We need an AC servo motor for the feed axes of machine tools. Our customers drive their ball screws through a toothed belt, and they want one unit with holding brake, encoder, pulley and mounting plate that bolts straight on. Plan for 6,000 a year. It's a mid-priced product: buyers compare prices, but a stopped machine costs them more than the motor. We have turning, milling, grinding, presses, winding and a paint line, plus the usual suppliers of castings, profiles, forgings, mouldings, sintered parts and sheet work.

It must give 7 Nm at 3000 rpm (2.2 kW, 291 V, from a drive on a 600 V link) and 38 Nm peak. The brake must hold 15 Nm with the power off. It stands in coolant spray at up to 40 °C, so IP65, with no fan or water cooling. It mustn't be felt to notch at crawling feed. The belt pulls on the shaft with 1200 N all day and 2000 N at peak.

The motor face has the spigot and bolt circle of IEC FF130, but is 116 mm square: 110 j6 spigot, four 9 mm holes on a 130 mm circle. The shaft end is plain, 24 k6 x 50, with an M8 centre thread. Connectors are M23. The belt is AT5, 32 mm wide, and the machine's ratio needs 26 teeth. The machine has four M8 screws on 100 x 182 mm, centred 12 mm to the side of the shaft, away from the connectors. The unit must shift 10 mm along the 100 mm side to tension the belt. Room is 370 mm behind the flange face and 60 mm in front of it. The body must stay within 130 mm square, with the connectors no more than 55 mm beyond its side. One fitter lifts it, so 20 kg at most, and he must be able to take the pulley off again on site.

## Design

**What the belt and the spray ask for**

Three cases size this motor: 7 Nm all day at 3000 rpm with 1200 N of belt pull, a 38 Nm peak with 2000 N, and standing still without power while the brake holds 15 Nm. Coolant adds a sealed body, and the ban on a fan means that the heat leaves through the skin and the flange.

The 130 mm square limits the diameter, so torque has to come from length. I take a 116 mm body and a 104 mm stator, which leaves 6 mm of housing at the flats. With a rotor of 58.8 mm and a pack of 144 mm, 7 Nm needs a shear in the gap of 7 / (2π x 0.0294² x 0.144) = 9 kPa, and 38 Nm needs 49 kPa. A pack half as long would save about 70 mm but need 97 kPa at the peak. There is room for the long one.

**Winding and smooth running**

Six poles and 36 slots give two slots per pole and phase, and only 150 Hz at 3000 rpm, so 0.5 mm sheet will do. Eight poles would raise the frequency to 200 Hz and leave an awkward one and a half slots. Each phase has six coils of 16 turns, 96 in all, for 95 V per 1000 rpm and 1.57 Nm/A. Thus 7 Nm takes 4.5 A before losses, or 4.4 A/mm² in two 0.8 mm wires. The peak takes 24 A without saturation; I allow 33 A. Polyester films part the phases in the winding heads.

Against notching I could twist the stator slots, but then they are harder to wind. I step the rotor instead: six sintered segments, each turned 1.67° past the last, spread the magnets over one slot pitch of 10°. Pegs set the step and ribs place the 36 magnets. An aramid band holds them, with 0.62 mm of running gap outside it. A brass ring at each end takes the balancing holes.

**Body**

A die-cast housing would need draft: 1.2° over 240 mm is 5 mm a side, out of a 6 mm wall. So the housing is a 6063 extrusion, sawn and bored, with hollow corners. The shields and the encoder cover are short and full of bosses, which suits die casting in A380 at 6,000 a year; only their fits and the shields' joint faces are turned.

The stator is shrunk in with 0.09 mm of interference, wet with heat-conducting epoxy. Aluminium outgrows steel by about 11.5 millionths per kelvin, so the grip ends near 96 °C. Above that the bond carries the torque: 38 Nm over the pack's surface is only 0.02 MPa, but the housing's growth also pulls at it, with up to 4 MPa at 120 °C.

**Shaft, bearings and brake**

The belt's middle lies 48.8 mm ahead of the front bearing's middle, and the bearings are 249 mm apart. At 2000 N the front one carries 2000 x 297.8 / 249 = 2.4 kN and the rear one 0.4 kN. The front bearing must slide over the 28 mm seal track, so its bore is 30: a 6206. At 1200 N it carries 1.44 kN; with a catalogue rating of 19.5 kN that is some 14,000 hours at a constant 3000 rpm. The 24 mm shaft end sees 61.5 Nm at its shoulder, or 45 MPa in bending. Its sharp corner may triple that to 136 MPa, still well under the 250 or so that C45 bears in rotating bending. The front bearing locates the rotor; the rear 6204 floats against a wave washer, so the shaft can grow with heat.

The brake is a bought permanent-magnet unit, which closes when power fails. Behind the rotor its leads would be short, but it would sit near the encoder. I put it behind the front bearing, where its fixed half is built onto the front shield on the bench and its gap is set with half shims from the side. The price is a pair of leads along the stator, in a corner groove of the housing. They end in a floating socket on the winding cap, which the brake's plug enters as the rotor goes home.

The encoder is bought too. Its taper is drawn into the shaft by an M5 screw, and a 0.3 mm spring-steel coupling stops its body from turning but lets it follow the shaft's play.

**A removable pulley on a plain shaft**

Twenty-six AT5 teeth leave a tooth floor of 37.95 mm, so there are 7 mm a side around the shaft. There is no key, setscrews would score the shaft, and a shrunk pulley would not come off on site. I use a slit 1:10 bush. A central M8 screw and a cap push the pulley up it. I count on 9 kN from 25 Nm of tightening; with friction of 0.12 the grip is 9000 / (0.05 + 0.12) x 0.12 x 12 mm = 76 Nm, twice the peak. An M30 x 1 thread in the pulley takes a puller.

The adapter plate is 11 mm steel, so that the M8 flange screws find 10 mm of thread. Its slots are 20 x 10 mm.

**Keeping coolant out, getting leads through**

Each of the three body joints has a spigot with an O-ring, squeezed from 2 to 1.5 mm, and the body screws stand outside the rings. The shaft has a two-lip seal with its sprung lip outward. Two angled M23 sockets sit on gaskets on the rear shield. Straight ones would send plug and cable out sideways; the elbows turn them forward along the body. Phase leads, earth, brake and sensor leads and the encoder's plugged lead all pass the rear shield's wall in bushes.

**Assembly and service**

The wound pack goes into the warm housing from behind, with the brake leads in their groove. The rotor is balanced and magnetised, gets the front shield with the brake's fixed half, and enters from the front. Then come rear shield, sockets, encoder and cover, and last bush, pulley and plate. With the cover off, the encoder can be changed without opening the motor. Once the adapter plate and the encoder are off, the rotor and brake come out forwards without touching a lead.

**Check against the brief**

- 7 Nm at 3000 rpm, 291 V: the winding induces 285 V. The drop in its resistance and inductance must still be worked out, and turns taken off if the sum passes 291 V. I estimate a winding rise of 72 K without a fan; to be tested.
- 38 Nm peak: missed at the belt. It bears 44 N per cm and tooth: 44 x 3.2 x 12 teeth x 20.7 mm = 35 Nm, so I set the drive's limit at 35 Nm. At 3000 rpm the belt bears 17 Nm, so the limit falls to that with speed; the manual gives both figures to whoever sets up the drive. The motor's own 38 Nm is to be tested. The brief fixes the belt, so the buyer must answer before release: will 35 Nm do, or may the belt be at least 32 x 38 / 35 = 35 mm wide, on a longer pulley, to bear 38 Nm from standstill?
- Brake, 15 Nm: missed; the unit's rating is just that, with nothing in hand. A vertical axis could sink if heat or wear weakens it, so before release a stronger brake than the one drawn must go in, its margin over 15 Nm worked out; it may make the motor longer and heavier.
- Belt pull, 1200 and 2000 N: met in the shaft's strength, with the stresses above; the adapter plate's is still to be worked out. The brief names no life, so the buyer must say whether 14,000 hours will do or a stronger front bearing is needed.
- IP65 and smooth crawling: to be tested.
- Flange, shaft end, M23, belt and machine screws: met, with a 110 j6 spigot, four 9 mm holes on 130 mm, 24 k6 x 50 with M8, 26 teeth, and slots on 100 x 182 mm, 12 mm off the shaft.
- Belt shift, 10 mm: met; M8 screws have 12 mm in the slots.
- Room: met. 331 of 370 mm behind the flange face, 54.4 of 60 in front, 118 of 130 across the body with its rating plate, connectors 47.5 of 55 beyond the side.
- 20 kg: met at 15.8 kg, of which plate and pulley are an estimate.
- Pulley removable on site: met, with a puller. The bush's flats lie inside the plate's bore, so to tighten the pulley again with a flat spanner the fitter must take the plate off.
- Mid-range price: not costed; that must be done for 6,000 a year before release.

Weak spots still open: the brake leads are trapped behind a bonded stator, so a damaged one means a new stator and housing. The groove needs a liner through which new leads can be drawn. Above 96 °C the stator depends on its bond, which must be proved in hot and cold cycles. The adapter plate, offset to suit the machine, has only 3 mm of steel beside its bore on the connector side; its stress at 2000 N must be worked out, and the plate widened if that is too high.

design.py (build123d, millimetres) builds the pieces and their assembly, and ends with product, the parts list, where each made piece names the folder of its shop programs. Its other words: bodies: what moves as one, the first standing still; joins: how the copies of a body hold; joints: a tree, each at 0 in the pose drawn; after: joints that move first; holds_by: the pair that keeps a setting, or hand, or load; stops: copies that meet at the end of a range; cables: drawn only; order: each copy with the way it comes from, and how far; show: about six seconds of the product at work; stands: false if it is held, hung or bolted down; mounted: what a wall, door or bench holds; part_of: the larger machine; yearly: how many are made in a year; spec: the ratings, loads, sizes and flows of such a product; drives: what moves each axis; tools: tool points with their payload. Part 1 of 3:

FILE: design.py
"""AC servo motor, frame 63, with holding brake, encoder, adapter plate and toothed pulley.

Pieces are built along z, the motor's axis, which runs rearward; x points to the sockets and y to the rating plate.
A station (..._Z) is a distance behind the flange face.
"""
import math
from functools import cache

from build123d import *


# ---- Body
SIDE, CORNER = 116, 13
HALF = SIDE / 2
HOUSING_Z, REAR_Z, COVER_Z, LENGTH = 20, 260, 292, 331
HOUSING_L, REAR_L, COVER_L = REAR_Z - HOUSING_Z, COVER_Z - REAR_Z, LENGTH - COVER_Z
FLANGE_T, FRONT_PARTING, SCALLOP_R = 10, 9, 25
NECK_D, NECK_L, SCALLOP_L = 129, 35, 33.5
SEAM_EDGE, SHOULDER_EDGE, SCALLOP_BLEND = 0.4, 0.8, 2
REAR_PARTING, COVER_PARTING, DIE_STEP = 20, 11, 0.25
COVER_EDGE = 0.8
COVER_NOTCH_X, COVER_NOTCH_W, COVER_NOTCH_DEPTH = -22, 7, 3.5
PRY_W, PRY_H, PRY_DEPTH, PRY_ANGLE = 7, 2, 4, 45  # two opposite slots in which blades lever the cover off
DRAFT, CORE_DRAFT, STOCK = 1.2, 2.5, 0.5
VOID_FROM, VOID_WALL, VOID_BEVEL, VOID_R = 38, 3.5, 7, 2  # the housing's hollow corners
SKIN, INNER_WALL_D, ROOM_R, ROOM_DRAFT, END_WALL = 2, 113, 1.9, 1.2, 3.5  # the castings' cored corners
WALL_PIN, EAR_PIN, SEAT_PIN = (20.5, 54.2, 3.6, 9.5), (37.6, 48, 4.2, 7.5), (51, 30.5, 5, 8.5)  # x, y, diameter and length of pins that core out thick places

# ---- Flange and shaft end to IEC 60072: FF130 with its spigot 110 j6, 24 k6 x 50
PILOT_D, PILOT_L, BOLT_CIRCLE, BOLT_HOLE = 110, 3.5, 130, 9
END_D, END_L = 24, 50

# ---- Spigots, O-rings and body screws
REGISTER_D, SPIGOT_L, SPIGOT_PLAY, RING_BORE = 110, 9, 0.06, 103
O_RING_D, O_CORD, O_GROOVE_D, O_GROOVE_W, O_GROOVE_AT = 106, 2, 107, 2.7, 4
O_LEAD_L, O_LEAD_ANGLE = 2.5, 20  # ISO 3601-2: the mouth is 111.8, the greased ring 111
LEAD_IN = 0.6
SCREW_ACROSS, SCREW_OUT, NOTCH_W = 29, 53, 9.2
FRONT_NOTCH, REAR_NOTCH = 6, 8
FRONT_SCREWS = [(SCREW_ACROSS, SCREW_OUT), (-SCREW_OUT, SCREW_ACROSS), (-SCREW_ACROSS, -SCREW_OUT), (SCREW_OUT, -SCREW_ACROSS)]
REAR_SCREWS = [(i * SCREW_ACROSS, j * SCREW_OUT) for i, j in ((1, 1), (-1, 1), (-1, -1), (1, -1))]
BODY_THREAD = 14
SHIELD_DOWEL, SHIELD_DOWEL_AT, SHIELD_DOWEL_DEPTH = (6, 20), (SCREW_OUT, SCREW_ACROSS), 9  # clocks the front shield, and with it the brake's plug
DOWEL_FIT, DOWEL_PLAY = 0.01, 0.1  # m6 in a reamed hole
COVER_CIRCLE, COVER_SEAT, COVER_WELL, COVER_THREAD = 128, 34, 8, 12
COVER_STRUT, COVER_PINS_MEET = 9, 21  # the cover's screws clamp through struts, cored from both ends
CLEARANCE = {3: 3.4, 4: 4.5, 5: 5.5, 8: 9}
PITCH = {3: 0.5, 4: 0.7, 5: 0.8, 8: 1.25}
CAP_HEAD = {3: (5.5, 2.5), 4: (7, 3), 5: (8.5, 4), 8: (13, 6)}  # ISO 4762: head and key

# ---- Bearings, seal and shields' insides
FRONT_BEARING, FRONT_BEARING_Z = (30, 62, 16), 10  # 6206
REAR_BEARING, REAR_BEARING_Z = (20, 47, 14), 260  # 6204
FRONT_SEAT_FIT, FRONT_SEAT_L, FRONT_SHOULDER_D = 0.02, 13.5, 55  # N6; the outer ring stands out of its seat and centres the keeper
SEAL, SEAL_Z, SEAL_STOP_D = (28, 47, 7), -1, 43  # DIN 3760 AS
BEARING_CLIP, HUB_CLIP = (28.6, 1.5, 3.5, 5), (34, 1.75, 4, 5.4)  # DIN 471 for 30 and 36: groove, thickness, width, lug
WAVE_WASHER, WAVES, WAVE_GAP, REAR_SHOULDER_D = (39, 46.4, 0.5), 4, 2, 38
FRONT_WEB_Z, WALL, RIB, BOSS_D = 5, 4, 3, 8
KEEPER_D, KEEPER_BORE, KEEPER_T, BRAKE_CIRCLE = 84, 51, 3.5, 72
KEEPER_GAP, KEEPER_PLAY = 0.3, 0.04  # it stays clear of the shield, so the brake screws' 10 kN all clamp the outer ring
BRAKE_PILOT_D, BRAKE_PILOT_L = 55, 2.5  # the keeper's spigot, which centres the brake
BRAKE_DOWEL, BRAKE_DOWEL_ANGLE, BRAKE_DOWEL_DEPTH, DOWEL_BOSS_D = (3, 16), 45, 6, 7  # clocks keeper and brake
SHIM_T, SHIM_BORE, SHIM_SPLIT = 0.5, 56, 5  # two halves, which go in from the side
SHIM_SET = (0.2, 0.3, 0.4, SHIM_T, 0.6, 0.7, 0.8)  # the pair is picked to set the brake's gap
SEAL_WASHER, LOCK_WASHER = (4.1, 7.2, 1), (4.3, 8, 0.5)  # under the brake screws and the earth screw
KEEPER_Z, HUB_FACE_Z = FRONT_BEARING_Z + FRONT_BEARING[2], FRONT_BEARING_Z + FRONT_SEAT_L
REAR_WEB = REAR_BEARING_Z + REAR_BEARING[2] + WAVE_GAP - REAR_Z
WINDOW_ANGLE, PAD_H, PAD_BOSS_L, PAD_BOSS_D = 36, 1, 13, 7  # rear web: opening for the leads, screw bosses
EARTH_R, EARTH_ANGLE, LUG_TURN, LUG_L, LUG_T = 43, 58, -35, 12, 0.8

# ---- Stator: 36 slots, six poles, 16 turns of 2 x 0.8 wire a slot; 96 turns a phase give 95 V per 1000 rpm and 1.57 Nm/A
STATOR_D, STATOR_BORE, STACK_Z, STACK_L = 104, 60, 96, 144
SHEET_T = 0.5  # fully annealed electrical steel, insulated on both faces
SHEETS, STACK_END = round(STACK_L / SHEET_T), STACK_Z + STACK_L
# The pack is shrunk in wet with heat-conducting epoxy. The shrink fit grips to 96 C; above that the bond, which also fills the nib's groove,
# carries heat and torque: 0.02 MPa of shear at 38 Nm, and under 4 MPa of pull at 120 C.
SHRINK = 0.09
RAW_BORE, FREE_BORE = 102, 104.6
NIB_W, NIB_H, NIB_R, NIB_ANGLE = 4.7, 1.8, 1, 225  # keys the sheets in a corner groove of the housing
RELIEF_D, RELIEF_L = 105, 2
RELIEF_SPAN = (STACK_Z - HOUSING_Z, STACK_Z - HOUSING_Z + RELIEF_L)
SLOTS, POLES, TOOTH_W, SLOT_MOUTH, SLOT_FILLET = 36, 6, 2.6, 2.2, 1.5
TIP_R, COPPER_R, SLOT_R = 31.2, 32, 44
SLOT_PITCH = 360 / SLOTS
COIL_PLAY, INSULATOR_T, INSULATOR_D, INSULATOR_BORE = 0.2, 1, 101, 60.4
OUTER_TIER, INNER_TIER = (44.3, 48.5), (COPPER_R, 40.5)  # radii of the end turns
PHASES = {"U": (45, OUTER_TIER, 1.5, 9.5), "V": (25, OUTER_TIER, 10.5, 18.5), "W": (5, INNER_TIER, 19, 23.5)}  # first slot's angle, radii, heights over the pack
COIL_SPAN = 360 / POLES - SLOT_PITCH
BARRIER_T, BARRIER_D, DISC_BORE, STRIP_ANGLE, LEAD_NOTCH = 0.5, 97.6, 61, 44, 3.2  # film between each two phases of the end turns
END_CAP_D, END_CAP_BORE, END_CAP_WALL, END_CAP_ROOM, END_CAP_DRAFT = 101.2, 61.5, 1.4, 1, 0.5  # over the front end turns and their lacing
END_CAP_KEY, HOLDER_H = (4.6, 2.4), 3  # its rib in the nib's groove, and the pocket for the brake's socket
PASSAGE_W, PASSAGE_R = 5, 54.4  # corner groove for the brake leads
SENSOR, SENSOR_R, SENSOR_ANGLE = (3, 10), 36.5, -14

# ---- Rotor
CORE_D, CORE_BORE, PRESS = 52, 40, 0.04  # the six segments hold about 1000 Nm without a key
MAGNET_T, MAGNET_W, MAGNET_ROWS, BOND, BAND_T = 3, 24, 6, 0.03, 0.35
MAGNET_PITCH, SKEW_STEP = STACK_L / MAGNET_ROWS, SLOT_PITCH / MAGNET_ROWS
POLE_RIB_W, POLE_RIB_H, POLE_RIB_R = 2.2, 1.2, 0.5  # between the magnets
PEG_D, PEG_H, PEG_CIRCLE, PEG_PLAY, PEG_DRAFT = 2.6, 1, 46, 0.1, 10  # each segment's pegs set the next one a skew step further
BALANCE_D, BALANCE_T, BALANCE_FIT = 58, 8, 0.06  # still tight at 120 C
BALANCE_RECESS = (49.2, 1.2)  # room for the pegs
COLLAR_D, COLLAR_L, HUB_SEAT_D, ABUTMENT_D = 45, 5, 36, 26
BRAKE_KEY = (10, 6, 22, 3.7, 2.4)  # DIN 6885-3: width, height, length, depth in shaft and in hub
JOURNAL_FIT = 0.01  # k5 and k6
SHAFT_END_Z, TAPER_D, TAPER_L = 282, 9.25, 11  # 1:10 encoder seat, drawn tight by its screw
END_THREAD, TAIL_THREAD = 19, 28  # DIN 332 M8 in front, M5 behind

# ---- Permanent-magnet brake, 15 Nm
BRAKE_Z = KEEPER_Z + KEEPER_T + SHIM_T
BRAKE_D, POLE_BORE, POLE_D, YOKE_BORE = 82, 48, 55, 75
POLE_FLANGE, BRAKE_MAGNET_T, YOKE_L, YOKE_FLOOR = 10, 2, 14, 2.5
ARMATURE_Z = BRAKE_Z + POLE_FLANGE + BRAKE_MAGNET_T + YOKE_L
ARMATURE_T, STROKE, SPRING_T, HUB_FLANGE_T = 4.5, 0.3, 0.4, 4.8
HUB_D, HUB_FLANGE_D, HUB_L, RIVET_CIRCLE, RIVET_D = 47, 74, 25, 62, 4
SPRING_Z = ARMATURE_Z + ARMATURE_T + STROKE
HUB_END_Z = SPRING_Z + SPRING_T + HUB_FLANGE_T
LEAD_Z, LEAD_ANGLE = ARMATURE_Z - 7, 45  # where the coil's leads leave
END_CAP_Z = STACK_Z - PHASES["W"][3] - END_CAP_ROOM - END_CAP_WALL  # 4.1 behind the brake's hub
BRAKE_PLUG_R, BRAKE_NOSE, BRAKE_SOCKET = 45, (3.4, 7), (7, 11, 7)  # the plug on the yoke enters its socket as the rotor goes home
BRAKE_SOCKET_FLOOR, BRAKE_PLUG_PLAY, BRAKE_PINS = 1.2, 0.1, 1.8
BRAKE_FLOAT = 0.8  # the socket's body floats so far each way on its foot, and follows the plug

# ---- Encoder; heights are from the shaft's rear end
ENCODER_D, ENCODER_FACE, DISC_AT, BOARD_AT, ENCODER_L, ENCODER_WALL = 56, 6, 24, 30, 40, 1.5
ENCODER_BEARING, DISC_D, BOARD_T = (12, 21, 5), 42, 1.6
PLUG_ANGLE, PLUG_W, PLUG_H, PLUG_R = -32, 14, 4, 34
COUPLING_T, COUPLING_BEND, COUPLING_W, CROWN_L, COUPLING_BORE = 0.3, 1.8, 30, 48, 16
COUPLING_LEG, COUPLING_SLOT_R, COUPLING_SCREWS, FOOT_SCREWS = 30, 38.5, 36, 16
LINK_W, LINK_L, LINK_GAP, LINK_EYE, LINK_R = 1.5, 30, 4.2, 7, 1  # the encoder hangs on two links, which a window each parts from the crown
BAR_W, BAR_T, BAR_R = 12, 2.5, 1.5  # a bar clamps each foot right up to its bend
COUPLING_TIP = COUPLING_SLOT_R + BAR_W / 2
COUPLING_SLOT = (3, 3.6)  # between centres, and width
PAD_Z = REAR_Z + REAR_PARTING + PAD_H
COUPLING_H = SHAFT_END_Z + ENCODER_FACE - PAD_Z

# ---- M23 angled sockets; their flange screws stand beside the elbow, where a straight driver reaches them
SOCKET_Z, SOCKET_Y, SOCKET_SEAT = 276, 22, 57.2
SOCKET_FLANGE, SOCKET_HOLES, SOCKET_BORE, SOCKET_THREAD, GASKET_T = (39, 26), (33, 20), 17, 6, 1
GASKET, GASKET_R, GASKET_BORE, GASKET_SQUEEZE, SOCKET_HOLE_DEPTH = (43, 30), 3, 14, 0.2, 22
BUSH, BUSH_COLLAR = (14, 16, 11), (19, 1)  # lines the leads' hole; the gasket holds its collar in a recess
BARREL_X, BARREL_D, BARREL_L, ELBOW_W = 92, 26, 46, 27
NOSE_D, NOSE_L, INSERT_D, INSERT_AT, INSERT_L = 23, 14, 19, 18, 14

# ---- Rating plate
LABEL, LABEL_X, LABEL_Z, LABEL_HOLES, STUD_D = (73, 27, 0.5), 28, 96.5, 63, 2
LABEL_R, LABEL_HOLE, STUD_DEPTH = 0.5, 2.3, 5

# ---- Adapter plate
PLATE_W, PLATE_H, PLATE_T, PLATE_EDGE = 140, 202, 11, 0.8
PLATE_BORE = PILOT_D + 0.1
PLATE_X = HALF - PLATE_W / 2
PLATE_SLOT, PLATE_SLOT_PITCH = (20, 10), (100, 182)

# ---- Pulley for an AT5 belt, 32 wide. A high-strength belt bears 44 N a cm and tooth: 35 Nm from standstill, which is the torque limit to set in the drive,
# and 17 Nm at 3000 rpm. It is tensioned to 600 N a strand.
TEETH, PULLEY_D, TOOTH_TIP_R = 26, 40.15, 0.6
MODULE, FLANK_ANGLE, HOB_SHIFT, TOOTH_PLAY = 1.5, 20, 0.9, 1.7  # AT5 groove: floor 2.7 wide, 1.1 deep, flanks at 50 degrees; they are involutes
TEETH_Z, RIM_D, RIM_T = -47.5, 47, 1
PULLEY_FACE, RIM_FLAT_D, RIM_FLARE, RIM_BEND = 33.5, 41, 15, 3
RIM_BORE, RIM_SEAT_D, LIP_D, LIP_T, LIP_BORE = 34, 33.9, 35.4, 0.8, 31
# The screw draws the pulley up a slit 1:10 bush, which stands on the shaft's shoulder and is held by its flats. Oiled and tightened to 25 Nm it gives 9 kN,
# which hold 76 Nm. The four diameters scatter by 0.7 of draw either way; cap and collar leave twice that.
CLAMP_D, CLAMP_L, CLAMP_TAPER, CLAMP_SLIT, CLAMP_GRIP = 28.6, 35, 10, 2, 0.02
CLAMP_COLLAR_D, CLAMP_COLLAR, CLAMP_FLATS = 34, (-9.5, -2.5), 30
PULLEY_BORE, TAPER_RUN_OUT = 24.2, 2
PULLER_D, PULLER_PITCH, PULLER_L, PULLER_ROOM = 30, 1, 5, 7  # M30 x 1 for a puller, which frees the pulley with 4 kN
CAP_D, CAP_GAP, CAP_T, CAP_HOLE, CENTRE_D = 28.6, 1.4, 3, 12.4, 12.2


def polar(r, angle):
    return r * math.cos(math.radians(angle)), r * math.sin(math.radians(angle))


def lean(depth, angle=CORE_DRAFT):
    return depth * math.tan(math.radians(angle))


def corners(circle):
    return [polar(circle / 2, 45 + 90 * k) for k in range(4)]


def eightfold(x, y):
    return [(i * u, j * v) for u, v in ((x, y), (y, x)) for i in (1, -1) for j in (1, -1)]


# ================================================================ sketches and shared features

def section(points):
    """Half section (r, z) to revolve; the corners marked by a third number are rounded."""
    with BuildSketch(Plane.XZ) as sketch:
        Polygon(*[p[:2] for p in points], align=None)
        for r, z, size in (p for p in points if len(p) == 3):
            fillet(sketch.vertices().sort_by_distance((r, z, 0))[0], size)
    return sketch.sketch


def ring_section(bore, outside, z0, z1):
    return section([(bore / 2, z0), (outside / 2, z0), (outside / 2, z1), (bore / 2, z1)])


def octagon(z=0, inset=0):
    with BuildSketch(Plane.XY.offset(z)) as sketch:
        Rectangle(SIDE - 2 * inset, SIDE - 2 * inset)
        chamfer(sketch.vertices(), CORNER - inset * (2 - math.sqrt(2)))
    return sketch.sketch


def corner_voids():
    near, far = VOID_FROM, HALF - VOID_WALL
    cut = far - CORNER + VOID_WALL * (2 - math.sqrt(2))
    with BuildSketch() as sketch:
        with PolarLocations(0, 4):
            Polygon((near + VOID_BEVEL, near), (far, near), (far, cut), (cut, far), (near, far), (near, near + VOID_BEVEL), align=None)
        fillet(sketch.vertices(), VOID_R)
    return sketch.sketch


def corner_rooms(z, pads, struts=None):
    """What a casting has between its round inner wall and its skin, less the pads (x, y, width, height) and struts."""
    with BuildSketch() as between:
        add(octagon(inset=SKIN))
        Circle(INNER_WALL_D / 2, mode=Mode.SUBTRACT)
        for x, y, width, height in pads:
            with Locations((x, y)):
                Rectangle(width, height, mode=Mode.SUBTRACT)
        if struts:
            add(struts, mode=Mode.SUBTRACT)
    with BuildSketch(Plane.XY.offset(z)) as rooms:
        add([face for face in between.faces() if face.area > 30])
        fillet(rooms.vertices(), ROOM_R)
    return rooms.sketch


def notches(places, z):
    """Screw-head pockets that open to the nearest side."""
    with BuildSketch(Plane.XY.offset(z)) as sketch:
        for x, y in places:
            out = Vector(math.copysign(1, x), 0) if abs(x) > abs(y) else Vector(0, math.copysign(1, y))
            SlotCenterPoint(Vector(x, y) + out * NOTCH_W / 2, (x, y), NOTCH_W)
    return sketch.sketch


def circles(places, d, z):
    with BuildSketch(Plane.XY.offset(z)) as sketch:
        with Locations(*places):
            Circle(d / 2)
    return sketch.sketch


def ribs(angles, r0, r1, z, width=RIB):
    with BuildSketch(Plane.XY.offset(z)) as sketch:
        for angle in angles:
            with Locations(polar((r0 + r1) / 2, angle)):
                Rectangle(r1 - r0, width, rotation=angle)
    return sketch.sketch


def spigot_line(face, way, length=SPIGOT_L, d=REGISTER_D - SPIGOT_PLAY):
    """Finished outline of a spigot, from its tip to beyond the corners of the joint face."""
    tip = face + way * length
    return [(d / 2 - LEAD_IN, tip), (d / 2, tip - way * LEAD_IN), (d / 2, face), (0.65 * SIDE, face)]


def spigot_cut(face, way, length=SPIGOT_L, d=REGISTER_D - SPIGOT_PLAY):
    line = spigot_line(face, way, length, d)
    return section([*line, (line[-1][0], line[0][1])])


def groove_span(face, way):
    return sorted((face + way * O_GROOVE_AT, face + way * (O_GROOVE_AT + O_GROOVE_W)))


def register_line(face, way):
    """Bore for a spigot and its O-ring, from the mouth inward."""
    r = REGISTER_D / 2
    return [(r + lean(O_LEAD_L, O_LEAD_ANGLE), face), (r, face + way * O_LEAD_L), (r, face + way * (SPIGOT_L + 0.5))]


def cast_spigot(face, way, length=SPIGOT_L):
    r = REGISTER_D / 2 + STOCK
    return section([(0, face), (r + lean(length, 2) - 0.1, face), (r - 0.1, face + way * length), (0, face + way * length)])


def bore_cut(line):
    return section([(0, line[0][1]), *line, (0, line[-1][1])])


def drill_section(d, depth, tap_drill):
    """A tapped blind hole, mouth at z = 0: thread, three pitches more of tap drill and its point."""
    end = depth + 3 * (d - tap_drill)
    return section([(0, 0), (d / 2, 0), (d / 2, -depth), (tap_drill / 2, -depth), (tap_drill / 2, -end), (0, -end - lean(tap_drill / 2, 20))])


@cache
def tapped_hole(d, depth):
    with BuildPart() as hole:
        revolve(drill_section(d, depth, tap_drill(d)), Axis.Z)
    return hole.part


def reamed_hole(d, depth):
    """A blind hole with a lead-in, mouth at z = 0; the drill goes 1 further."""
    r, pilot = d / 2, d / 2 - 0.1
    with BuildPart() as hole:
        revolve(section([(0, 0), (r + 0.3, 0), (r, -0.3), (r, -depth), (pilot, -depth), (pilot, -depth - 1), (0, -depth - 1 - lean(pilot, 20))]), Axis.Z)
    return hole.part


def tap_drill(d):
    return round(d - PITCH[d] + 0.01, 1)


# ================================================================ housing

HOUSING_FRONT_BORE = [*register_line(0, 1), (RAW_BORE / 2, SPIGOT_L + 0.5)]
HOUSING_REAR_BORE = [
    *register_line(HOUSING_L, -1), (FREE_BORE / 2, HOUSING_L - SPIGOT_L - 0.5), (FREE_BORE / 2, STACK_END - HOUSING_Z + 2), (STATOR_D / 2, STACK_END - HOUSING_Z + 1),
    (STATOR_D / 2, STACK_Z - HOUSING_Z), (RAW_BORE / 2, STACK_Z - HOUSING_Z)]
SCALLOPS = corners(SIDE * math.sqrt(2))
CORNER_R = math.hypot(HALF, HALF - CORNER)
NECK_LINE = [(NECK_D / 2 - SEAM_EDGE, 0), (NECK_D / 2, SEAM_EDGE), (NECK_D / 2, NECK_L), (CORNER_R - 2 * SHOULDER_EDGE, NECK_L), (CORNER_R + SHOULDER_EDGE, NECK_L + 3 * SHOULDER_EDGE)]
STUD_PLACES = [(LABEL_X, LABEL_Z + k * LABEL_HOLES / 2) for k in (-1, 1)]


def housing_profile():
    with BuildSketch() as profile:
        add(octagon())
        Circle(RAW_BORE / 2, mode=Mode.SUBTRACT)
        add(corner_voids(), mode=Mode.SUBTRACT)
        with PolarLocations(PASSAGE_R - PASSAGE_W / 2, 4, start_angle=LEAD_ANGLE):
            RectangleRounded(PASSAGE_W, PASSAGE_W, 1, mode=Mode.SUBTRACT)
    return profile.sketch


def make_housing():
    dowel_hole = reamed_hole(SHIELD_DOWEL[0], SHIELD_DOWEL_DEPTH)
    with BuildPart() as scallops:  # pockets for the flange screws and their key
        extrude(circles(SCALLOPS, 2 * SCALLOP_R, 0), SCALLOP_L)
        fillet(scallops.edges().group_by(Axis.Z)[-1], SCALLOP_BLEND)
    with BuildPart() as housing:
        extrude(housing_profile(), HOUSING_L)
        chamfer([edge for end in housing.faces().filter_by(Plane.XY) for edge in end.outer_wire().edges()], SEAM_EDGE)
        revolve(bore_cut(HOUSING_FRONT_BORE), Axis.Z, mode=Mode.SUBTRACT)
        revolve(bore_cut(HOUSING_REAR_BORE), Axis.Z, mode=Mode.SUBTRACT)
        revolve(ring_section(RAW_BORE, RELIEF_D, *RELIEF_SPAN), Axis.Z, mode=Mode.SUBTRACT)
        revolve(section([*NECK_LINE, (NECK_LINE[-1][0], 0)]), Axis.Z, mode=Mode.SUBTRACT)
        add(scallops.part, mode=Mode.SUBTRACT)
        with Locations(Location((*SHIELD_DOWEL_AT, 0), (180, 0, 0))):
            add(dowel_hole, mode=Mode.SUBTRACT)
        with Locations(*[Location((x, y, 0), (180, 0, 0)) for x, y in FRONT_SCREWS], *[(x, y, HOUSING_L) for x, y in REAR_SCREWS]):
            add(tapped_hole(5, BODY_THREAD), mode=Mode.SUBTRACT)
        with Locations(*[Location((x, HALF, z - HOUSING_Z), (-90, 0, 0)) for x, z in STUD_PLACES]):
            Hole(STUD_D / 2, STUD_DEPTH)
    return housing.part


# ================================================================ die castings
# Each is an outer body less the steel that reaches in from the front half and from the rear half of the die.

FRONT_SEAT_R = (FRONT_BEARING[1] - FRONT_SEAT_FIT) / 2
FRONT_BEARING_BORE = [
    (BRAKE_CIRCLE / 2 + BOSS_D / 2 + 1, HUB_FACE_Z), (FRONT_SEAT_R + LEAD_IN, HUB_FACE_Z), (FRONT_SEAT_R, HUB_FACE_Z - LEAD_IN),
    (FRONT_SEAT_R, FRONT_BEARING_Z), (FRONT_SHOULDER_D / 2 - 1, FRONT_BEARING_Z)]
SEAL_BORE = [(SEAL[1] / 2 + LEAD_IN, SEAL_Z), (SEAL[1] / 2, SEAL_Z + LEAD_IN), (SEAL[1] / 2, SEAL_Z + SEAL[2]), (SEAL_STOP_D / 2 - 1, SEAL_Z + SEAL[2])]
BRAKE_SCREWS = [polar(BRAKE_CIRCLE / 2, 90 * k) for k in range(4)]
BRAKE_DOWEL_AT = polar(BRAKE_CIRCLE / 2, BRAKE_DOWEL_ANGLE)
SPARE_PLACES = [(y, x) for x, y in FRONT_SCREWS]  # cored like the screws' holes


@cache
def front_shield_casting():
    tip, ring, floor, web = HOUSING_Z + SPIGOT_L, RING_BORE / 2, FRONT_BEARING_Z, FRONT_WEB_Z + END_WALL
    boss, hub, seat, stop = SEAL[1] / 2 + WALL, FRONT_BEARING[1] / 2 + WALL, FRONT_BEARING[1] / 2 - STOCK, SEAL_STOP_D / 2
    relief, joint, lip = FRONT_SHOULDER_D / 2, HOUSING_Z + STOCK, SEAL_Z + SEAL[2] - STOCK
    with BuildPart() as body:
        extrude(octagon(FRONT_PARTING), -FRONT_PARTING - STOCK, taper=DRAFT + 0.3)
        chamfer(body.edges().group_by(Axis.Z)[0], STOCK + SEAM_EDGE)
        extrude(octagon(FRONT_PARTING), joint - FRONT_PARTING, taper=DRAFT + 0.3)
        revolve(cast_spigot(0, -1, PILOT_L), Axis.Z)
        revolve(cast_spigot(HOUSING_Z, 1), Axis.Z)
    with BuildPart() as front:
        revolve(section([(0, -PILOT_L), (ring + 1.2, -PILOT_L), (ring + 0.7, FRONT_WEB_Z, 1), (boss + 0.3, FRONT_WEB_Z, 1), (boss - 0.1, SEAL_Z), (SEAL[1] / 2 - STOCK + 0.2, SEAL_Z),
                         (SEAL[1] / 2 - STOCK - 0.2, lip), (stop + 0.1, lip), (stop, floor - 2), (0, floor - 2)]), Axis.Z)
        extrude(ribs(range(45, 360, 90), boss - 1, ring + 1.5, FRONT_WEB_Z + 1), -5, taper=2 * CORE_DRAFT, mode=Mode.SUBTRACT)
        extrude(notches(FRONT_SCREWS, FRONT_NOTCH), -FRONT_NOTCH - PILOT_L, taper=-CORE_DRAFT)
        extrude(circles(corners(BOLT_CIRCLE), BOLT_HOLE - 0.4, -STOCK), FLANGE_T + STOCK, taper=CORE_DRAFT)
        for x, y, d, length in (WALL_PIN, EAR_PIN):
            extrude(circles(eightfold(x, y), d, -STOCK), length, taper=CORE_DRAFT)
        extrude(circles(SPARE_PLACES, CLEARANCE[5], -STOCK), FRONT_NOTCH + STOCK, taper=CORE_DRAFT)
        extrude(circles(BRAKE_SCREWS, CLEARANCE[4] - 0.3, FRONT_WEB_Z), (HUB_FACE_Z - FRONT_WEB_Z) / 2, taper=CORE_DRAFT)
    with BuildPart() as scallops:  # room for the flange screws, behind ears with a broken edge
        extrude(circles(SCALLOPS, 2 * SCALLOP_R, FRONT_PARTING), joint - FRONT_PARTING, taper=-DRAFT)
        extrude(octagon(FRONT_PARTING), FLANGE_T - FRONT_PARTING, taper=40, mode=Mode.SUBTRACT)
    with BuildPart() as rear:
        revolve(section([(0, tip), (ring + 0.6, tip), (ring, web, 1), (hub + 0.4, web, 1), (hub - 0.3, HUB_FACE_Z + STOCK), (seat + 0.3, HUB_FACE_Z + STOCK), (seat - 0.3, floor + STOCK, 0.5),
                         (relief + 0.1, floor + STOCK), (relief, floor - 1, 0.5), (stop + 0.1, floor - 1), (stop, floor - 2), (0, floor - 2)]), Axis.Z)
        extrude(ribs(range(0, 360, 45), hub - 1, ring + 1, web - 1), HOUSING_Z - web + 1, taper=CORE_DRAFT, mode=Mode.SUBTRACT)
        extrude(circles(BRAKE_SCREWS, BOSS_D + 1.6, web - 1), HUB_FACE_Z + STOCK - web + 1, taper=CORE_DRAFT, mode=Mode.SUBTRACT)
        extrude(circles([BRAKE_DOWEL_AT], DOWEL_BOSS_D + 1.4, web - 1), HUB_FACE_Z + STOCK - web + 1, taper=CORE_DRAFT, mode=Mode.SUBTRACT)
        add(scallops.part)
        extrude(circles(FRONT_SCREWS + SPARE_PLACES, CLEARANCE[5] - 0.3, joint), FRONT_NOTCH - joint, taper=CORE_DRAFT)
        extrude(circles(eightfold(*WALL_PIN[:2]), WALL_PIN[2], joint), -WALL_PIN[3], taper=CORE_DRAFT)
        extrude(circles(BRAKE_SCREWS, CLEARANCE[4] - 0.3, HUB_FACE_Z + STOCK), (FRONT_WEB_Z - HUB_FACE_Z) / 2 - STOCK, taper=CORE_DRAFT)
    return body.part, front.part, rear.part


def make_front_shield():
    body, front, rear = front_shield_casting()
    dowel_hole = reamed_hole(BRAKE_DOWEL[0], BRAKE_DOWEL_DEPTH)
    with BuildPart() as shield:
        add(body)
        add([front, rear], mode=Mode.SUBTRACT)
        revolve(spigot_cut(0, -1, PILOT_L, PILOT_D), Axis.Z, mode=Mode.SUBTRACT)
        revolve(spigot_cut(HOUSING_Z, 1), Axis.Z, mode=Mode.SUBTRACT)
        revolve(ring_section(O_GROOVE_D, REGISTER_D, *groove_span(HOUSING_Z, 1)), Axis.Z, mode=Mode.SUBTRACT)
        revolve(bore_cut([(FRONT_BEARING_BORE[0][0], HUB_FACE_Z + 1), *FRONT_BEARING_BORE]), Axis.Z, mode=Mode.SUBTRACT)
        revolve(bore_cut(SEAL_BORE), Axis.Z, mode=Mode.SUBTRACT)
        for places, screw in ((corners(BOLT_CIRCLE), 8), (FRONT_SCREWS, 5), (BRAKE_SCREWS, 4)):
            with Locations(*places):
                Hole(CLEARANCE[screw] / 2)
        with Locations(SHIELD_DOWEL_AT):
            Hole((SHIELD_DOWEL[0] + DOWEL_PLAY) / 2)
        with Locations((*BRAKE_DOWEL_AT, HUB_FACE_Z)):
            add(dowel_hole, mode=Mode.SUBTRACT)
    return shield.part


REAR_HUB_END = REAR_BEARING_Z - REAR_Z - 1
REAR_BEARING_BORE = [
    (REAR_BEARING[1] / 2 + LEAD_IN, REAR_HUB_END), (REAR_BEARING[1] / 2 + 0.01, REAR_HUB_END + LEAD_IN), (REAR_BEARING[1] / 2 + 0.01, REAR_WEB),
    (REAR_SHOULDER_D / 2, REAR_WEB), (REAR_SHOULDER_D / 2, REAR_PARTING)]
COUPLING_PADS = [(0, k * COUPLING_SLOT_R) for k in (1, -1)]
FOOT_PLACES = [(k * FOOT_SCREWS / 2, y) for _, y in COUPLING_PADS for k in (1, -1)]
EARTH_PAD = polar(EARTH_R, EARTH_ANGLE)
SEAT = Plane.YZ.offset(SOCKET_SEAT)  # flat for the sockets
SOCKET_PLACES = [(k * SOCKET_Y, SOCKET_Z) for k in (1, -1)]
SOCKET_SCREWS = [(y + i * SOCKET_HOLES[0] / 2, z + j * SOCKET_HOLES[1] / 2) for y, z in SOCKET_PLACES for i in (1, -1) for j in (1, -1)]


@cache
def rear_shield_casting():
    """With a slide, which forms the sockets' seat and its holes."""
    tip, ring, web = REAR_L + SPIGOT_L, RING_BORE / 2, REAR_WEB
    hub, seat, stop = REAR_BEARING[1] / 2 + WALL, REAR_BEARING[1] / 2 - STOCK, REAR_SHOULDER_D / 2 - STOCK
    screw_ribs = [(SOCKET_SEAT - SOCKET_THREAD, k * (SOCKET_Y - SOCKET_HOLES[0] / 2)) for k in (1, -1)]  # behind the sockets' inner screws
    outer_screw = SOCKET_Y + SOCKET_HOLES[0] / 2
    pad_pins = [(SEAT_PIN[0], k * SEAT_PIN[1]) for k in (1, -1)]
    with BuildPart() as body:
        extrude(octagon(REAR_PARTING), -REAR_PARTING - STOCK, taper=DRAFT)
        extrude(octagon(REAR_PARTING, -DIE_STEP), REAR_L - REAR_PARTING + STOCK, taper=DRAFT)
        revolve(cast_spigot(0, -1), Axis.Z)
        revolve(cast_spigot(REAR_L, 1), Axis.Z)
        split(bisect_by=SEAT, keep=Keep.BOTTOM)
    with BuildPart() as rooms:
        pads = [(0, 0, 2 * SCREW_ACROSS + NOTCH_W + 3.4, SIDE), (HALF, 0, SIDE / 2, 2 * outer_screw + 5.6)]
        extrude(corner_rooms(-STOCK, pads).faces().filter_by(lambda face: face.center().Y < 0), REAR_L - END_WALL + STOCK, taper=ROOM_DRAFT)
        with BuildSketch(Plane.XY.offset(-STOCK)):  # a tongue of the room behind the sockets' outer screws
            with Locations((SOCKET_SEAT - SOCKET_THREAD - 5.4, -outer_screw - 1.5)):
                SlotOverall(11, 5, rotation=90)
        extrude(amount=REAR_L - END_WALL + STOCK, taper=ROOM_DRAFT)
        mirror(about=Plane.XZ)
        extrude(ribs(range(45, 360, 90), ring, 0.65 * SIDE, REAR_L, BOSS_D + 0.4), -COVER_THREAD, taper=CORE_DRAFT, mode=Mode.SUBTRACT)
    with BuildPart() as front:
        revolve(section([(0, -SPIGOT_L), (ring + 0.6, -SPIGOT_L), (ring, web + 1.5, 0.8), (hub + 0.4, web, 1.5), (hub - 0.3, REAR_HUB_END), (seat + 0.3, REAR_HUB_END),
                         (seat - 0.3, web - STOCK, 0.5), (stop + 0.1, web - STOCK), (stop - 0.2, REAR_PARTING), (0, REAR_PARTING)]), Axis.Z)
        extrude(ribs(range(90, 271, 45), hub - 1, ring + 1, web + 2), -10, taper=CORE_DRAFT, mode=Mode.SUBTRACT)
        for places, d in ((FOOT_PLACES, PAD_BOSS_D), ([EARTH_PAD], BOSS_D)):
            extrude(circles(places, d, web + 2), REAR_PARTING + PAD_H - PAD_BOSS_L - web - 2, taper=CORE_DRAFT, mode=Mode.SUBTRACT)
        with BuildSketch(Plane.XY.offset(web - 2)):  # window for the leads
            with BuildLine(mode=Mode.PRIVATE):
                middle = CenterArc((0, 0), (hub + ring) / 2, -WINDOW_ANGLE, 2 * WINDOW_ANGLE)
            SlotArc(middle, ring - hub - 5)
        extrude(amount=REAR_PARTING - web + 2, taper=2 * CORE_DRAFT)
        extrude(circles(screw_ribs, 6.6, REAR_PARTING), 2 - REAR_PARTING, taper=ROOM_DRAFT, mode=Mode.SUBTRACT)
        add(rooms.part)
        with BuildSketch(Plane.XY.offset(-STOCK)):  # the screws' holes are cored as slots, into the thick of the wall
            for x, y in REAR_SCREWS:
                end = Vector(math.copysign(WALL_PIN[0], x), math.copysign(WALL_PIN[1] - 0.3, y))
                SlotCenterPoint((end + Vector(x, y)) / 2, end, WALL_PIN[2] + 0.6)
        extrude(amount=web + STOCK, taper=ROOM_DRAFT + 0.3)
        extrude(circles(pad_pins, SEAT_PIN[2], -STOCK), SEAT_PIN[3], taper=CORE_DRAFT)
    with BuildPart() as rear:
        revolve(section([(0, tip), (ring + 0.6, tip), (ring, REAR_PARTING, 0.8), (0, REAR_PARTING)]), Axis.Z)
        with BuildSketch(Plane.XY.offset(REAR_PARTING)):  # pads under the whole of the coupling's feet, and under the earth lug
            with Locations(*COUPLING_PADS):
                RectangleRounded(COUPLING_W + 1, BAR_W + 1, BAR_R)
            with Locations(EARTH_PAD):
                Circle(BOSS_D / 2)
        extrude(amount=PAD_H, taper=2 * CORE_DRAFT, mode=Mode.SUBTRACT)
        extrude(circles(screw_ribs, 6.6, REAR_PARTING), REAR_L - REAR_PARTING - 2, taper=ROOM_DRAFT, mode=Mode.SUBTRACT)
        extrude(notches(REAR_SCREWS, REAR_L - REAR_NOTCH), REAR_NOTCH + SPIGOT_L, taper=-CORE_DRAFT)
        extrude(circles(REAR_SCREWS, CLEARANCE[5] - 0.2, REAR_L - REAR_NOTCH), web + REAR_NOTCH - REAR_L, taper=CORE_DRAFT)
        extrude(circles(eightfold(*WALL_PIN[:2])[:4], WALL_PIN[2], REAR_L + STOCK), -WALL_PIN[3], taper=CORE_DRAFT)
        extrude(circles(pad_pins, SEAT_PIN[2], REAR_L + STOCK), -SEAT_PIN[3], taper=CORE_DRAFT)
        extrude(circles(corners(COVER_CIRCLE), tap_drill(4) - 0.2, REAR_L + STOCK), -8, taper=CORE_DRAFT)
    with BuildPart() as slide:
        for places, d, depth in ((SOCKET_PLACES, SOCKET_BORE, SOCKET_HOLE_DEPTH), (SOCKET_PLACES, BUSH_COLLAR[0] + 0.4, BUSH_COLLAR[1]), (SOCKET_SCREWS, tap_drill(3), SOCKET_THREAD)):
            with BuildSketch(SEAT):
                with Locations(*[(y, z - REAR_Z) for y, z in places]):
                    Circle(d / 2)
            extrude(amount=-depth, taper=2)
        with BuildSketch(SEAT):  # pockets that core out the pad between the outer screws
            with Locations(*[(k * (outer_screw - 2), SOCKET_Z - REAR_Z) for k in (1, -1)]):
                SlotOverall(SOCKET_HOLES[1] - 7, 5, rotation=90)
        extrude(amount=-SOCKET_THREAD - 0.5, taper=CORE_DRAFT)
    return body.part, front.part, rear.part, slide.part


def make_rear_shield():
    body, *steel = rear_shield_casting()
    with BuildPart() as shield:
        add(body)
        for part in steel:
            add(part, mode=Mode.SUBTRACT)
        for face, way in ((0, -1), (REAR_L, 1)):
            revolve(spigot_cut(face, way), Axis.Z, mode=Mode.SUBTRACT)
            revolve(ring_section(O_GROOVE_D, REGISTER_D, *groove_span(face, way)), Axis.Z, mode=Mode.SUBTRACT)
        revolve(bore_cut(REAR_BEARING_BORE), Axis.Z, mode=Mode.SUBTRACT)
        with Locations(*REAR_SCREWS):
            Hole(CLEARANCE[5] / 2)
        for places, screw in ((corners(COVER_CIRCLE), 4), (FOOT_PLACES, 3), ([EARTH_PAD], 4)):
            with Locations(*places):
                Hole(screw / 2)
        with Locations(*[SEAT.location * Pos(y, z - REAR_Z) for y, z in SOCKET_SCREWS]):
            add(tapped_hole(3, SOCKET_THREAD), mode=Mode.SUBTRACT)
    return shield.part


COVER_BORE = [*register_line(0, 1), (REGISTER_D / 2 - 2, SPIGOT_L + 0.5)]


@cache
def cover_casting():
    floor, mouth = COVER_L - END_WALL, REGISTER_D / 2 - STOCK + 0.1
    with BuildPart() as body:
        extrude(octagon(COVER_PARTING, DIE_STEP), -COVER_PARTING, taper=DRAFT)
        extrude(octagon(COVER_PARTING), COVER_L - COVER_PARTING, taper=DRAFT)
        chamfer(body.faces().sort_by(Axis.Z)[-1].edges(), COVER_EDGE)
        chamfer(body.faces().sort_by(Axis.Z)[0].edges(), LEAD_IN)
    with BuildPart() as rooms:
        struts = ribs(range(45, 360, 90), mouth, 0.65 * SIDE, 0, COVER_STRUT)
        extrude(corner_rooms(0, [(COVER_NOTCH_X, HALF, COVER_NOTCH_W + 4, SIDE / 4)], struts), floor, taper=ROOM_DRAFT)
        extrude(ribs(range(45, 360, 90), mouth, 0.65 * SIDE, COVER_L, COVER_WELL + 5), COVER_SEAT - SKIN - COVER_L, taper=CORE_DRAFT, mode=Mode.SUBTRACT)
    with BuildPart() as front:
        revolve(section([(0, 0), (mouth, 0), (mouth - lean(floor, ROOM_DRAFT), floor, 2), (0, floor)]), Axis.Z)
        add(rooms.part)
        with BuildSketch(Plane.XY.offset(COVER_PARTING)):  # the notch on top
            with Locations((COVER_NOTCH_X, HALF)):
                RectangleRounded(COVER_NOTCH_W, 2 * COVER_NOTCH_DEPTH, 0.8)
        extrude(amount=-COVER_PARTING, taper=-CORE_DRAFT)
        with BuildSketch(Plane.XY.offset(PRY_H)):
            with PolarLocations((SIDE - CORNER) / math.sqrt(2), 2, start_angle=PRY_ANGLE):
                RectangleRounded(2 * PRY_DEPTH, PRY_W, 0.8)
        extrude(amount=-PRY_H, taper=-2 * CORE_DRAFT)
        extrude(circles(corners(COVER_CIRCLE), CLEARANCE[4], COVER_PINS_MEET), -COVER_PINS_MEET, taper=-ROOM_DRAFT)
    with BuildPart() as rear:
        extrude(circles(corners(COVER_CIRCLE), COVER_WELL, COVER_SEAT), COVER_L - COVER_SEAT, taper=-2 * CORE_DRAFT)
        extrude(circles(corners(COVER_CIRCLE), CLEARANCE[4], COVER_PINS_MEET), COVER_SEAT - COVER_PINS_MEET, taper=-ROOM_DRAFT)
    return body.part, front.part, rear.part


def make_encoder_cover():
    body, front, rear = cover_casting()
    with BuildPart() as cover:
        add(body)
        add([front, rear], mode=Mode.SUBTRACT)
        revolve(bore_cut(COVER_BORE), Axis.Z, mode=Mode.SUBTRACT)
    return cover.part


KEEPER_SKIRT = KEEPER_Z - HUB_FACE_Z - KEEPER_GAP
KEEPER_RECESS_R, KEEPER_PILOT_R = (FRONT_BEARING[1] + KEEPER_PLAY) / 2, (BRAKE_PILOT_D - KEEPER_PLAY) / 2
KEEPER_END = KEEPER_T + BRAKE_PILOT_L
KEEPER_OUTSIDE = [(KEEPER_PILOT_R - 0.4, KEEPER_END), (KEEPER_PILOT_R, KEEPER_END - 0.4), (KEEPER_PILOT_R, KEEPER_T), (KEEPER_D / 2 - 0.3, KEEPER_T), (KEEPER_D / 2, KEEPER_T - 0.3),
                  (KEEPER_D / 2, -KEEPER_SKIRT)]
KEEPER_INSIDE = [(KEEPER_RECESS_R + 0.4, -KEEPER_SKIRT), (KEEPER_RECESS_R, 0.4 - KEEPER_SKIRT), (KEEPER_RECESS_R, 0), (KEEPER_BORE / 2, 0), (KEEPER_BORE / 2, KEEPER_END)]


def make_keeper():
    """Origin on the face that bears on the outer ring."""
    with BuildPart() as keeper:
        revolve(section(KEEPER_OUTSIDE + KEEPER_INSIDE), Axis.Z)
        with Locations(*BRAKE_SCREWS):
            Hole(CLEARANCE[4] / 2)
        with Locations(BRAKE_DOWEL_AT):
            Hole((BRAKE_DOWEL[0] + 2 * DOWEL_PLAY) / 2)
    return keeper.part


SHIM_TURNS = (BRAKE_DOWEL_ANGLE + 90, BRAKE_DOWEL_ANGLE - 90)
SHIM_HOLES = [polar(BRAKE_CIRCLE / 2, a) for a in (-45, 45)]


def make_brake_shim():
    """Half a ring, on the side of +x; two of the brake's screws hold it."""
    with BuildPart() as shim:
        with BuildSketch():
            Circle(KEEPER_D / 2)
            Circle(SHIM_BORE / 2, mode=Mode.SUBTRACT)
            split(bisect_by=Plane.YZ.offset(SHIM_SPLIT / 2))
            with Locations(*SHIM_HOLES):
                Circle(CLEARANCE[4] / 2, mode=Mode.SUBTRACT)
        extrude(amount=SHIM_T)
    return shim.part


def make_dowel(d, length):
    with BuildPart() as dowel:
        Cylinder((d + DOWEL_FIT) / 2, length, align=(Align.CENTER, Align.CENTER, Align.MIN))
        chamfer(dowel.edges().filter_by(GeomType.CIRCLE), 0.1 * d)
    return dowel.part


# ================================================================ stator

def slot_half(r, inset=0):
    """Half the width of a slot between parallel-sided teeth."""
    half = math.radians(SLOT_PITCH / 2)
    return r * math.tan(half) - (TOOTH_W / 2 + inset) / math.cos(half)


def mirrored(half):
    return [(x, -y, *rest) for x, y, *rest in half] + half[::-1]


def slot_points():
    return mirrored([(STATOR_BORE / 2 - 1, SLOT_MOUTH / 2), (TIP_R, SLOT_MOUTH / 2), (COPPER_R, slot_half(COPPER_R)), (SLOT_R, slot_half(SLOT_R))])


def coil_points():
    return mirrored([(COPPER_R, slot_half(COPPER_R, COIL_PLAY)), (SLOT_R - COIL_PLAY, slot_half(SLOT_R - COIL_PLAY, COIL_PLAY))])


def coil_side():
    """The wires of one slot, drawn as one with their liner and wedge."""
    with BuildSketch() as sketch:
        Polygon(*coil_points(), align=None)
        fillet(sketch.vertices().group_by(Axis.X)[-1], SLOT_FILLET - COIL_PLAY)
    return sketch.sketch


SLOT_ANGLES = [SLOT_PITCH * (k + 0.5) for k in range(SLOTS)]


def make_stator_sheet():
    with BuildSketch() as slot:
        Polygon(*slot_points(), align=None)
        fillet(slot.vertices().group_by(Axis.X)[-1], SLOT_FILLET)
    with BuildPart() as sheet:
        with BuildSketch():
            Circle((STATOR_D + SHRINK) / 2)
            with PolarLocations(STATOR_D / 2, 1, start_angle=NIB_ANGLE):
                RectangleRounded(2 * NIB_H, NIB_W, NIB_R)
            Circle(STATOR_BORE / 2, mode=Mode.SUBTRACT)
            with PolarLocations(0, SLOTS, start_angle=SLOT_ANGLES[0]):
                add(slot.sketch, mode=Mode.SUBTRACT)
        extrude(amount=SHEET_T)
    return sheet.part


def window_points():
    """A slot of the end insulator: open to the bore, for the wire."""
    return mirrored([(STATOR_BORE / 2 - 1, slot_half(COPPER_R, COIL_PLAY)), *[(x, y) for x, y in coil_points() if y > 0][::-1]])


def make_end_insulator():
    """Lies on each end of the pack, and keeps the coils off the slots' edges."""
    with BuildSketch() as window:
        Polygon(*window_points(), align=None)
        fillet(window.vertices().group_by(Axis.X)[-1], SLOT_FILLET - COIL_PLAY)
    with BuildPart() as insulator:
        with BuildSketch():
            Circle(INSULATOR_D / 2)
            Circle(INSULATOR_BORE / 2, mode=Mode.SUBTRACT)
            with PolarLocations(0, SLOTS, start_angle=SLOT_ANGLES[0]):
                add(window.sketch, mode=Mode.SUBTRACT)
        extrude(amount=INSULATOR_T)
    return insulator.part


def make_winding(phase):
    """Six coils in series, five slots wide and wound in turn right and left; V starts the other way round, so that the phases stand 120 degrees apart.

    Fed in the order U, V, W, they turn the shaft clockwise, seen on the drive end (IEC 60034-8).
    """
    first, (r0, r1), low, high = PHASES[phase]
    span, width = COIL_SPAN, 2 * slot_half(COPPER_R + 4, COIL_PLAY)
    with BuildPart() as coil:
        with BuildSketch(Plane.XY.offset(-high)):
            with PolarLocations(0, 2, angular_range=2 * span):
                add(coil_side())
        extrude(amount=STACK_L + 2 * high)
        for z0, z1 in ((-high, -low), (STACK_L + low, STACK_L + high)):
            revolve(section([(r0, z0, 1.5), (r1, z0, 1.5), (r1, z1, 1.5), (r0, z1, 1.5)]).rotate(Axis.Z, -2), Axis.Z, span + 4)
            if r0 > SLOT_R:  # led out over the yoke, clear of the other phases
                with BuildSketch(Plane.XY.offset(z0 + 0.5)):
                    with PolarLocations(SLOT_R - 1.5, 2, angular_range=2 * span):
                        Rectangle(8, width)
                extrude(amount=z1 - z0 - 1)
    with BuildPart() as crossover:
        with BuildSketch(Plane.XZ.rotated((0, 0, span))):
            with Locations(((r0 + r1) / 2, STACK_L + (low + high) / 2)):
                Circle(0.9)
        revolve(axis=Axis.Z, revolution_arc=SLOT_PITCH)
    with BuildPart() as winding:
        with PolarLocations(0, POLES, start_angle=first):
            add(coil.part)
        with PolarLocations(0, POLES - 1, start_angle=first, angular_range=360 - 360 / POLES):
            add(crossover.part)
    return winding.part


STRIP_R, STRIP_H = OUTER_TIER[0] - BARRIER_T, PHASES["U"][3] - INSULATOR_T

BARRIER = (2 * STRIP_R, BARRIER_D)
LANDING_R = (INNER_TIER[1] + OUTER_TIER[0]) / 2  # leads reach the coils between the tiers


def make_ring(bore, outside, length):
    with BuildPart() as ring:
        revolve(ring_section(bore, outside, 0, length), Axis.Z)
    return ring.part


def make_phase_barrier():
    """Between the end turns of U and V."""
    return make_ring(*BARRIER, BARRIER_T)


def make_phase_strip():
    """Lines the inside of one end turn of U or V, where the coil sides of the other phases pass it."""
    with BuildPart() as strip:
        revolve(ring_section(2 * STRIP_R, 2 * OUTER_TIER[0], 0, STRIP_H).rotate(Axis.Z, -STRIP_ANGLE / 2), Axis.Z, STRIP_ANGLE)
    return strip.part


def disc_notches():
    """Outline and first angle of each kind: from the bore for a pair of W's coil sides, from the rim for the leads of U and V."""
    pair = [Vector(x, y).rotate(Axis.Z, SLOT_PITCH / 2) for x, y in window_points()[:1:-1]]
    leads = [(mirrored([(r, LEAD_NOTCH / 2), (BARRIER_D / 2 + 1, LEAD_NOTCH / 2)]), PHASES[phase][0]) for phase, r in (("U", LANDING_R - LEAD_NOTCH / 2), ("V", OUTER_TIER[0] + BARRIER_T))]
    return [(mirrored([(p.X, p.Y) for p in pair]), PHASES["W"][0] - SLOT_PITCH / 2), *leads]


def make_phase_disc():
    """Between the coil ends of V and the end turns of W."""
    with BuildPart() as disc:
        with BuildSketch():
            Circle(BARRIER_D / 2)
            Circle(DISC_BORE / 2, mode=Mode.SUBTRACT)
            for points, first in disc_notches():
                with PolarLocations(0, POLES, start_angle=first):
                    Polygon(*points, align=None, mode=Mode.SUBTRACT)
        extrude(amount=BARRIER_T)
    return disc.part


END_CAP_L = STACK_Z - INSULATOR_T - END_CAP_Z


@cache
def end_cap_moulding():
    """The outer body, the bore and the room for the end turns; origin on the floor's outside, the mouth toward +z."""
    mouth, slant = END_CAP_D / 2, lean(END_CAP_L, END_CAP_DRAFT)
    with BuildPart() as body:
        revolve(section([(0, 0), (mouth - slant, 0, 0.5), (mouth, END_CAP_L), (0, END_CAP_L)]), Axis.Z)
        with BuildSketch(Plane.XY.offset(END_CAP_L)):  # rib
            with PolarLocations(mouth, 1, start_angle=NIB_ANGLE):
                RectangleRounded(2 * END_CAP_KEY[1], END_CAP_KEY[0], NIB_R)
        extrude(amount=-HOLDER_H)
        with BuildSketch(Plane.XY.rotated((0, 0, LEAD_ANGLE))):  # pocket for the socket, with a gap for its leads
            with Locations((BRAKE_PLUG_R, 0)):
                RectangleRounded(BRAKE_SOCKET[0] + 2.4, BRAKE_SOCKET[1] + 2.4, 1.5)
                Rectangle(*BRAKE_SOCKET[:2], mode=Mode.SUBTRACT)
                Rectangle(BRAKE_SOCKET[0], PASSAGE_W, align=(Align.MIN, Align.CENTER), mode=Mode.SUBTRACT)
        extrude(amount=-HOLDER_H)
    with BuildPart() as bore:
        extrude(circles([(0, 0)], END_CAP_BORE, 0), END_CAP_WALL)
    with BuildPart() as room:
        inside = mouth - END_CAP_WALL
        revolve(section([(0, END_CAP_WALL), (inside - slant, END_CAP_WALL, 0.7), (inside, END_CAP_L), (0, END_CAP_L)]), Axis.Z)
    return body.part, bore.part, room.part


def make_winding_cap():
    """Walls the front end turns off from the brake and the housing."""
    body, bore, room = end_cap_moulding()
    with BuildPart() as cap:
        add(body)
        add([bore, room], mode=Mode.SUBTRACT)
    return cap.part


def make_sensor():
    with BuildPart() as sensor:
        with BuildSketch(Plane.XZ):
            with Locations((0, SENSOR[0] / 2)):
                RectangleRounded(SENSOR[0] + 1, SENSOR[0], 1)
        extrude(amount=SENSOR[1] / 2, both=True)
    return sensor.part


# ================================================================ rotor

def shaft_line(grind=0):
    """Outline (r, z) from the drive end to the encoder end; grind is left on the seats."""
    end, seal = (END_D + JOURNAL_FIT) / 2 + grind, SEAL[0] / 2 + grind
    front, rear = (FRONT_BEARING[0] + JOURNAL_FIT) / 2 + grind, (REAR_BEARING[0] + JOURNAL_FIT) / 2 + grind
    hub, core, collar = (HUB_SEAT_D + 2 * JOURNAL_FIT) / 2 + grind, (CORE_BORE + PRESS) / 2 + grind, COLLAR_D / 2
    lead, land, seat, stop = CORE_BORE / 2 - 0.3, SEAL_Z + SEAL[2], STACK_Z - BALANCE_T - 1, STACK_END + BALANCE_T
    return [(end - 1, -END_L), (end, 1 - END_L), (end, 0), (seal - 0.4, 0), (seal, 1), (seal, land), (front - 0.5, land), (front, land + 0.5), (front, KEEPER_Z),
            (hub - 0.3, KEEPER_Z), (hub, KEEPER_Z + 1), (hub, HUB_END_Z), (lead - 0.3, HUB_END_Z), (lead, HUB_END_Z + 0.3), (lead, seat - 2), (core, seat), (core, stop),
            (collar - 0.3, stop), (collar, stop + 0.3), (collar, stop + COLLAR_L - 0.5), (collar - 0.5, stop + COLLAR_L), (ABUTMENT_D / 2, stop + COLLAR_L),
            (ABUTMENT_D / 2, REAR_BEARING_Z), (rear, REAR_BEARING_Z), (rear, SHAFT_END_Z - 1), (rear - 1, SHAFT_END_Z)]


CLIP_GROOVES = [(clip[0], (z - clip[1], z + 0.1)) for clip, z in ((BEARING_CLIP, FRONT_BEARING_Z), (HUB_CLIP, HUB_END_Z - HUB_L))]  # each clip bears on the far flank
TAPER_LINE = [(TAPER_D / 2, SHAFT_END_Z), (TAPER_D / 2 - TAPER_L / 20, SHAFT_END_Z - TAPER_L)]
KEYS = [(BRAKE_KEY, HUB_END_Z - HUB_L / 2, HUB_SEAT_D)]


def key_plane(key, z, d):
    return Plane((d / 2 - key[3], 0, z), x_dir=(0, 0, 1), z_dir=(1, 0, 0))


def make_shaft():
    with BuildPart() as shaft:
        revolve(bore_cut(shaft_line()), Axis.Z)
        for d, span in CLIP_GROOVES:
            revolve(ring_section(d, COLLAR_D, *span), Axis.Z, mode=Mode.SUBTRACT)
        revolve(bore_cut(TAPER_LINE), Axis.Z, mode=Mode.SUBTRACT)
        with Locations((0, 0, SHAFT_END_Z)):
            add(tapped_hole(5, TAIL_THREAD), mode=Mode.SUBTRACT)
        with Locations(Location((0, 0, -END_L), (180, 0, 0))):
            add(tapped_hole(8, END_THREAD), mode=Mode.SUBTRACT)
        revolve(section([(0, -END_L), (CENTRE_D / 2, -END_L), (0, CENTRE_D / 2 - END_L)]), Axis.Z, mode=Mode.SUBTRACT)
        for key, z, d in KEYS:
            with BuildSketch(key_plane(key, z, d)):
                SlotOverall(key[2], key[0])
            extrude(amount=key[1], mode=Mode.SUBTRACT)
    return shaft.part


def make_key(key):
    with BuildPart() as part:
        with BuildSketch():
            SlotOverall(key[2], key[0])
        extrude(amount=key[1])
    return part.part


def sleeve_lines(bore, outside, length, inner=LEAD_IN, outer=0.3):
    """Outside and bore of a chamfered sleeve, both from z = 0 up."""
    return ([(outside / 2 - outer, 0), (outside / 2, outer), (outside / 2, length - outer), (outside / 2 - outer, length)],
            [(bore / 2 + inner, 0), (bore / 2, inner), (bore / 2, length - inner), (bore / 2 + inner, length)])


CORE_LINES = sleeve_lines(CORE_BORE, CORE_D, MAGNET_PITCH, 0.4)
BALANCE_OUTSIDE, BALANCE_INSIDE = sleeve_lines(CORE_BORE + PRESS - BALANCE_FIT, BALANCE_D, BALANCE_T - BALANCE_RECESS[1])
BALANCE_OUTSIDE[2:] = [(r, z + BALANCE_RECESS[1]) for r, z in BALANCE_OUTSIDE[2:]]
BALANCE_INSIDE += [(BALANCE_RECESS[0] / 2, BALANCE_T - BALANCE_RECESS[1]), (BALANCE_RECESS[0] / 2, BALANCE_T)]
RIB_ANGLE = 180 / POLES


def core_outline():
    with BuildSketch() as outline:
        Circle(CORE_D / 2)
        with PolarLocations(CORE_D / 2, POLES, start_angle=RIB_ANGLE):
            RectangleRounded(2 * POLE_RIB_H, POLE_RIB_W, POLE_RIB_R)
    return outline.sketch


def core_blank():
    """One segment as pressed, before its bore: two pegs in front, their two pockets behind."""
    with BuildPart() as blank:
        extrude(core_outline(), MAGNET_PITCH)
        pegs, pockets = ([polar(PEG_CIRCLE / 2, first + a) for a in (0, 180)] for first in (RIB_ANGLE, RIB_ANGLE + SKEW_STEP))
        extrude(circles(pegs, PEG_D, 0), -PEG_H, taper=PEG_DRAFT)
        extrude(circles(pockets, PEG_D + PEG_PLAY, MAGNET_PITCH), -PEG_H - 0.2, taper=PEG_DRAFT, mode=Mode.SUBTRACT)
    return blank.part


def make_rotor_core():
    blank = core_blank()
    with BuildPart() as core:
        add(blank)
        revolve(bore_cut(CORE_LINES[1]), Axis.Z, mode=Mode.SUBTRACT)
    return core.part


def make_balance_ring():
    """Drilled in balancing, to G2.5: a hole of 5 x 5 takes 20 g mm, six of them 110; the holes differ from rotor to rotor."""
    with BuildPart() as ring:
        revolve(section(BALANCE_OUTSIDE + BALANCE_INSIDE[::-1]), Axis.Z)
    return ring.part


def row_turn(row):
    return (row - (MAGNET_ROWS - 1) / 2) * SKEW_STEP


def make_magnet():
    with BuildPart() as magnet:
        with BuildSketch(Plane.XY.offset(0.1)):
            Circle(CORE_D / 2 + BOND + MAGNET_T)
            Circle(CORE_D / 2 + BOND, mode=Mode.SUBTRACT)
            Rectangle(CORE_D, MAGNET_W, align=(Align.MIN, Align.CENTER), mode=Mode.INTERSECT)
        extrude(amount=MAGNET_PITCH - 0.2)
    return magnet.part


def make_rotor_band():
    bore = CORE_D + 2 * (BOND + MAGNET_T)
    return make_ring(bore, bore + 2 * BAND_T, STACK_L)
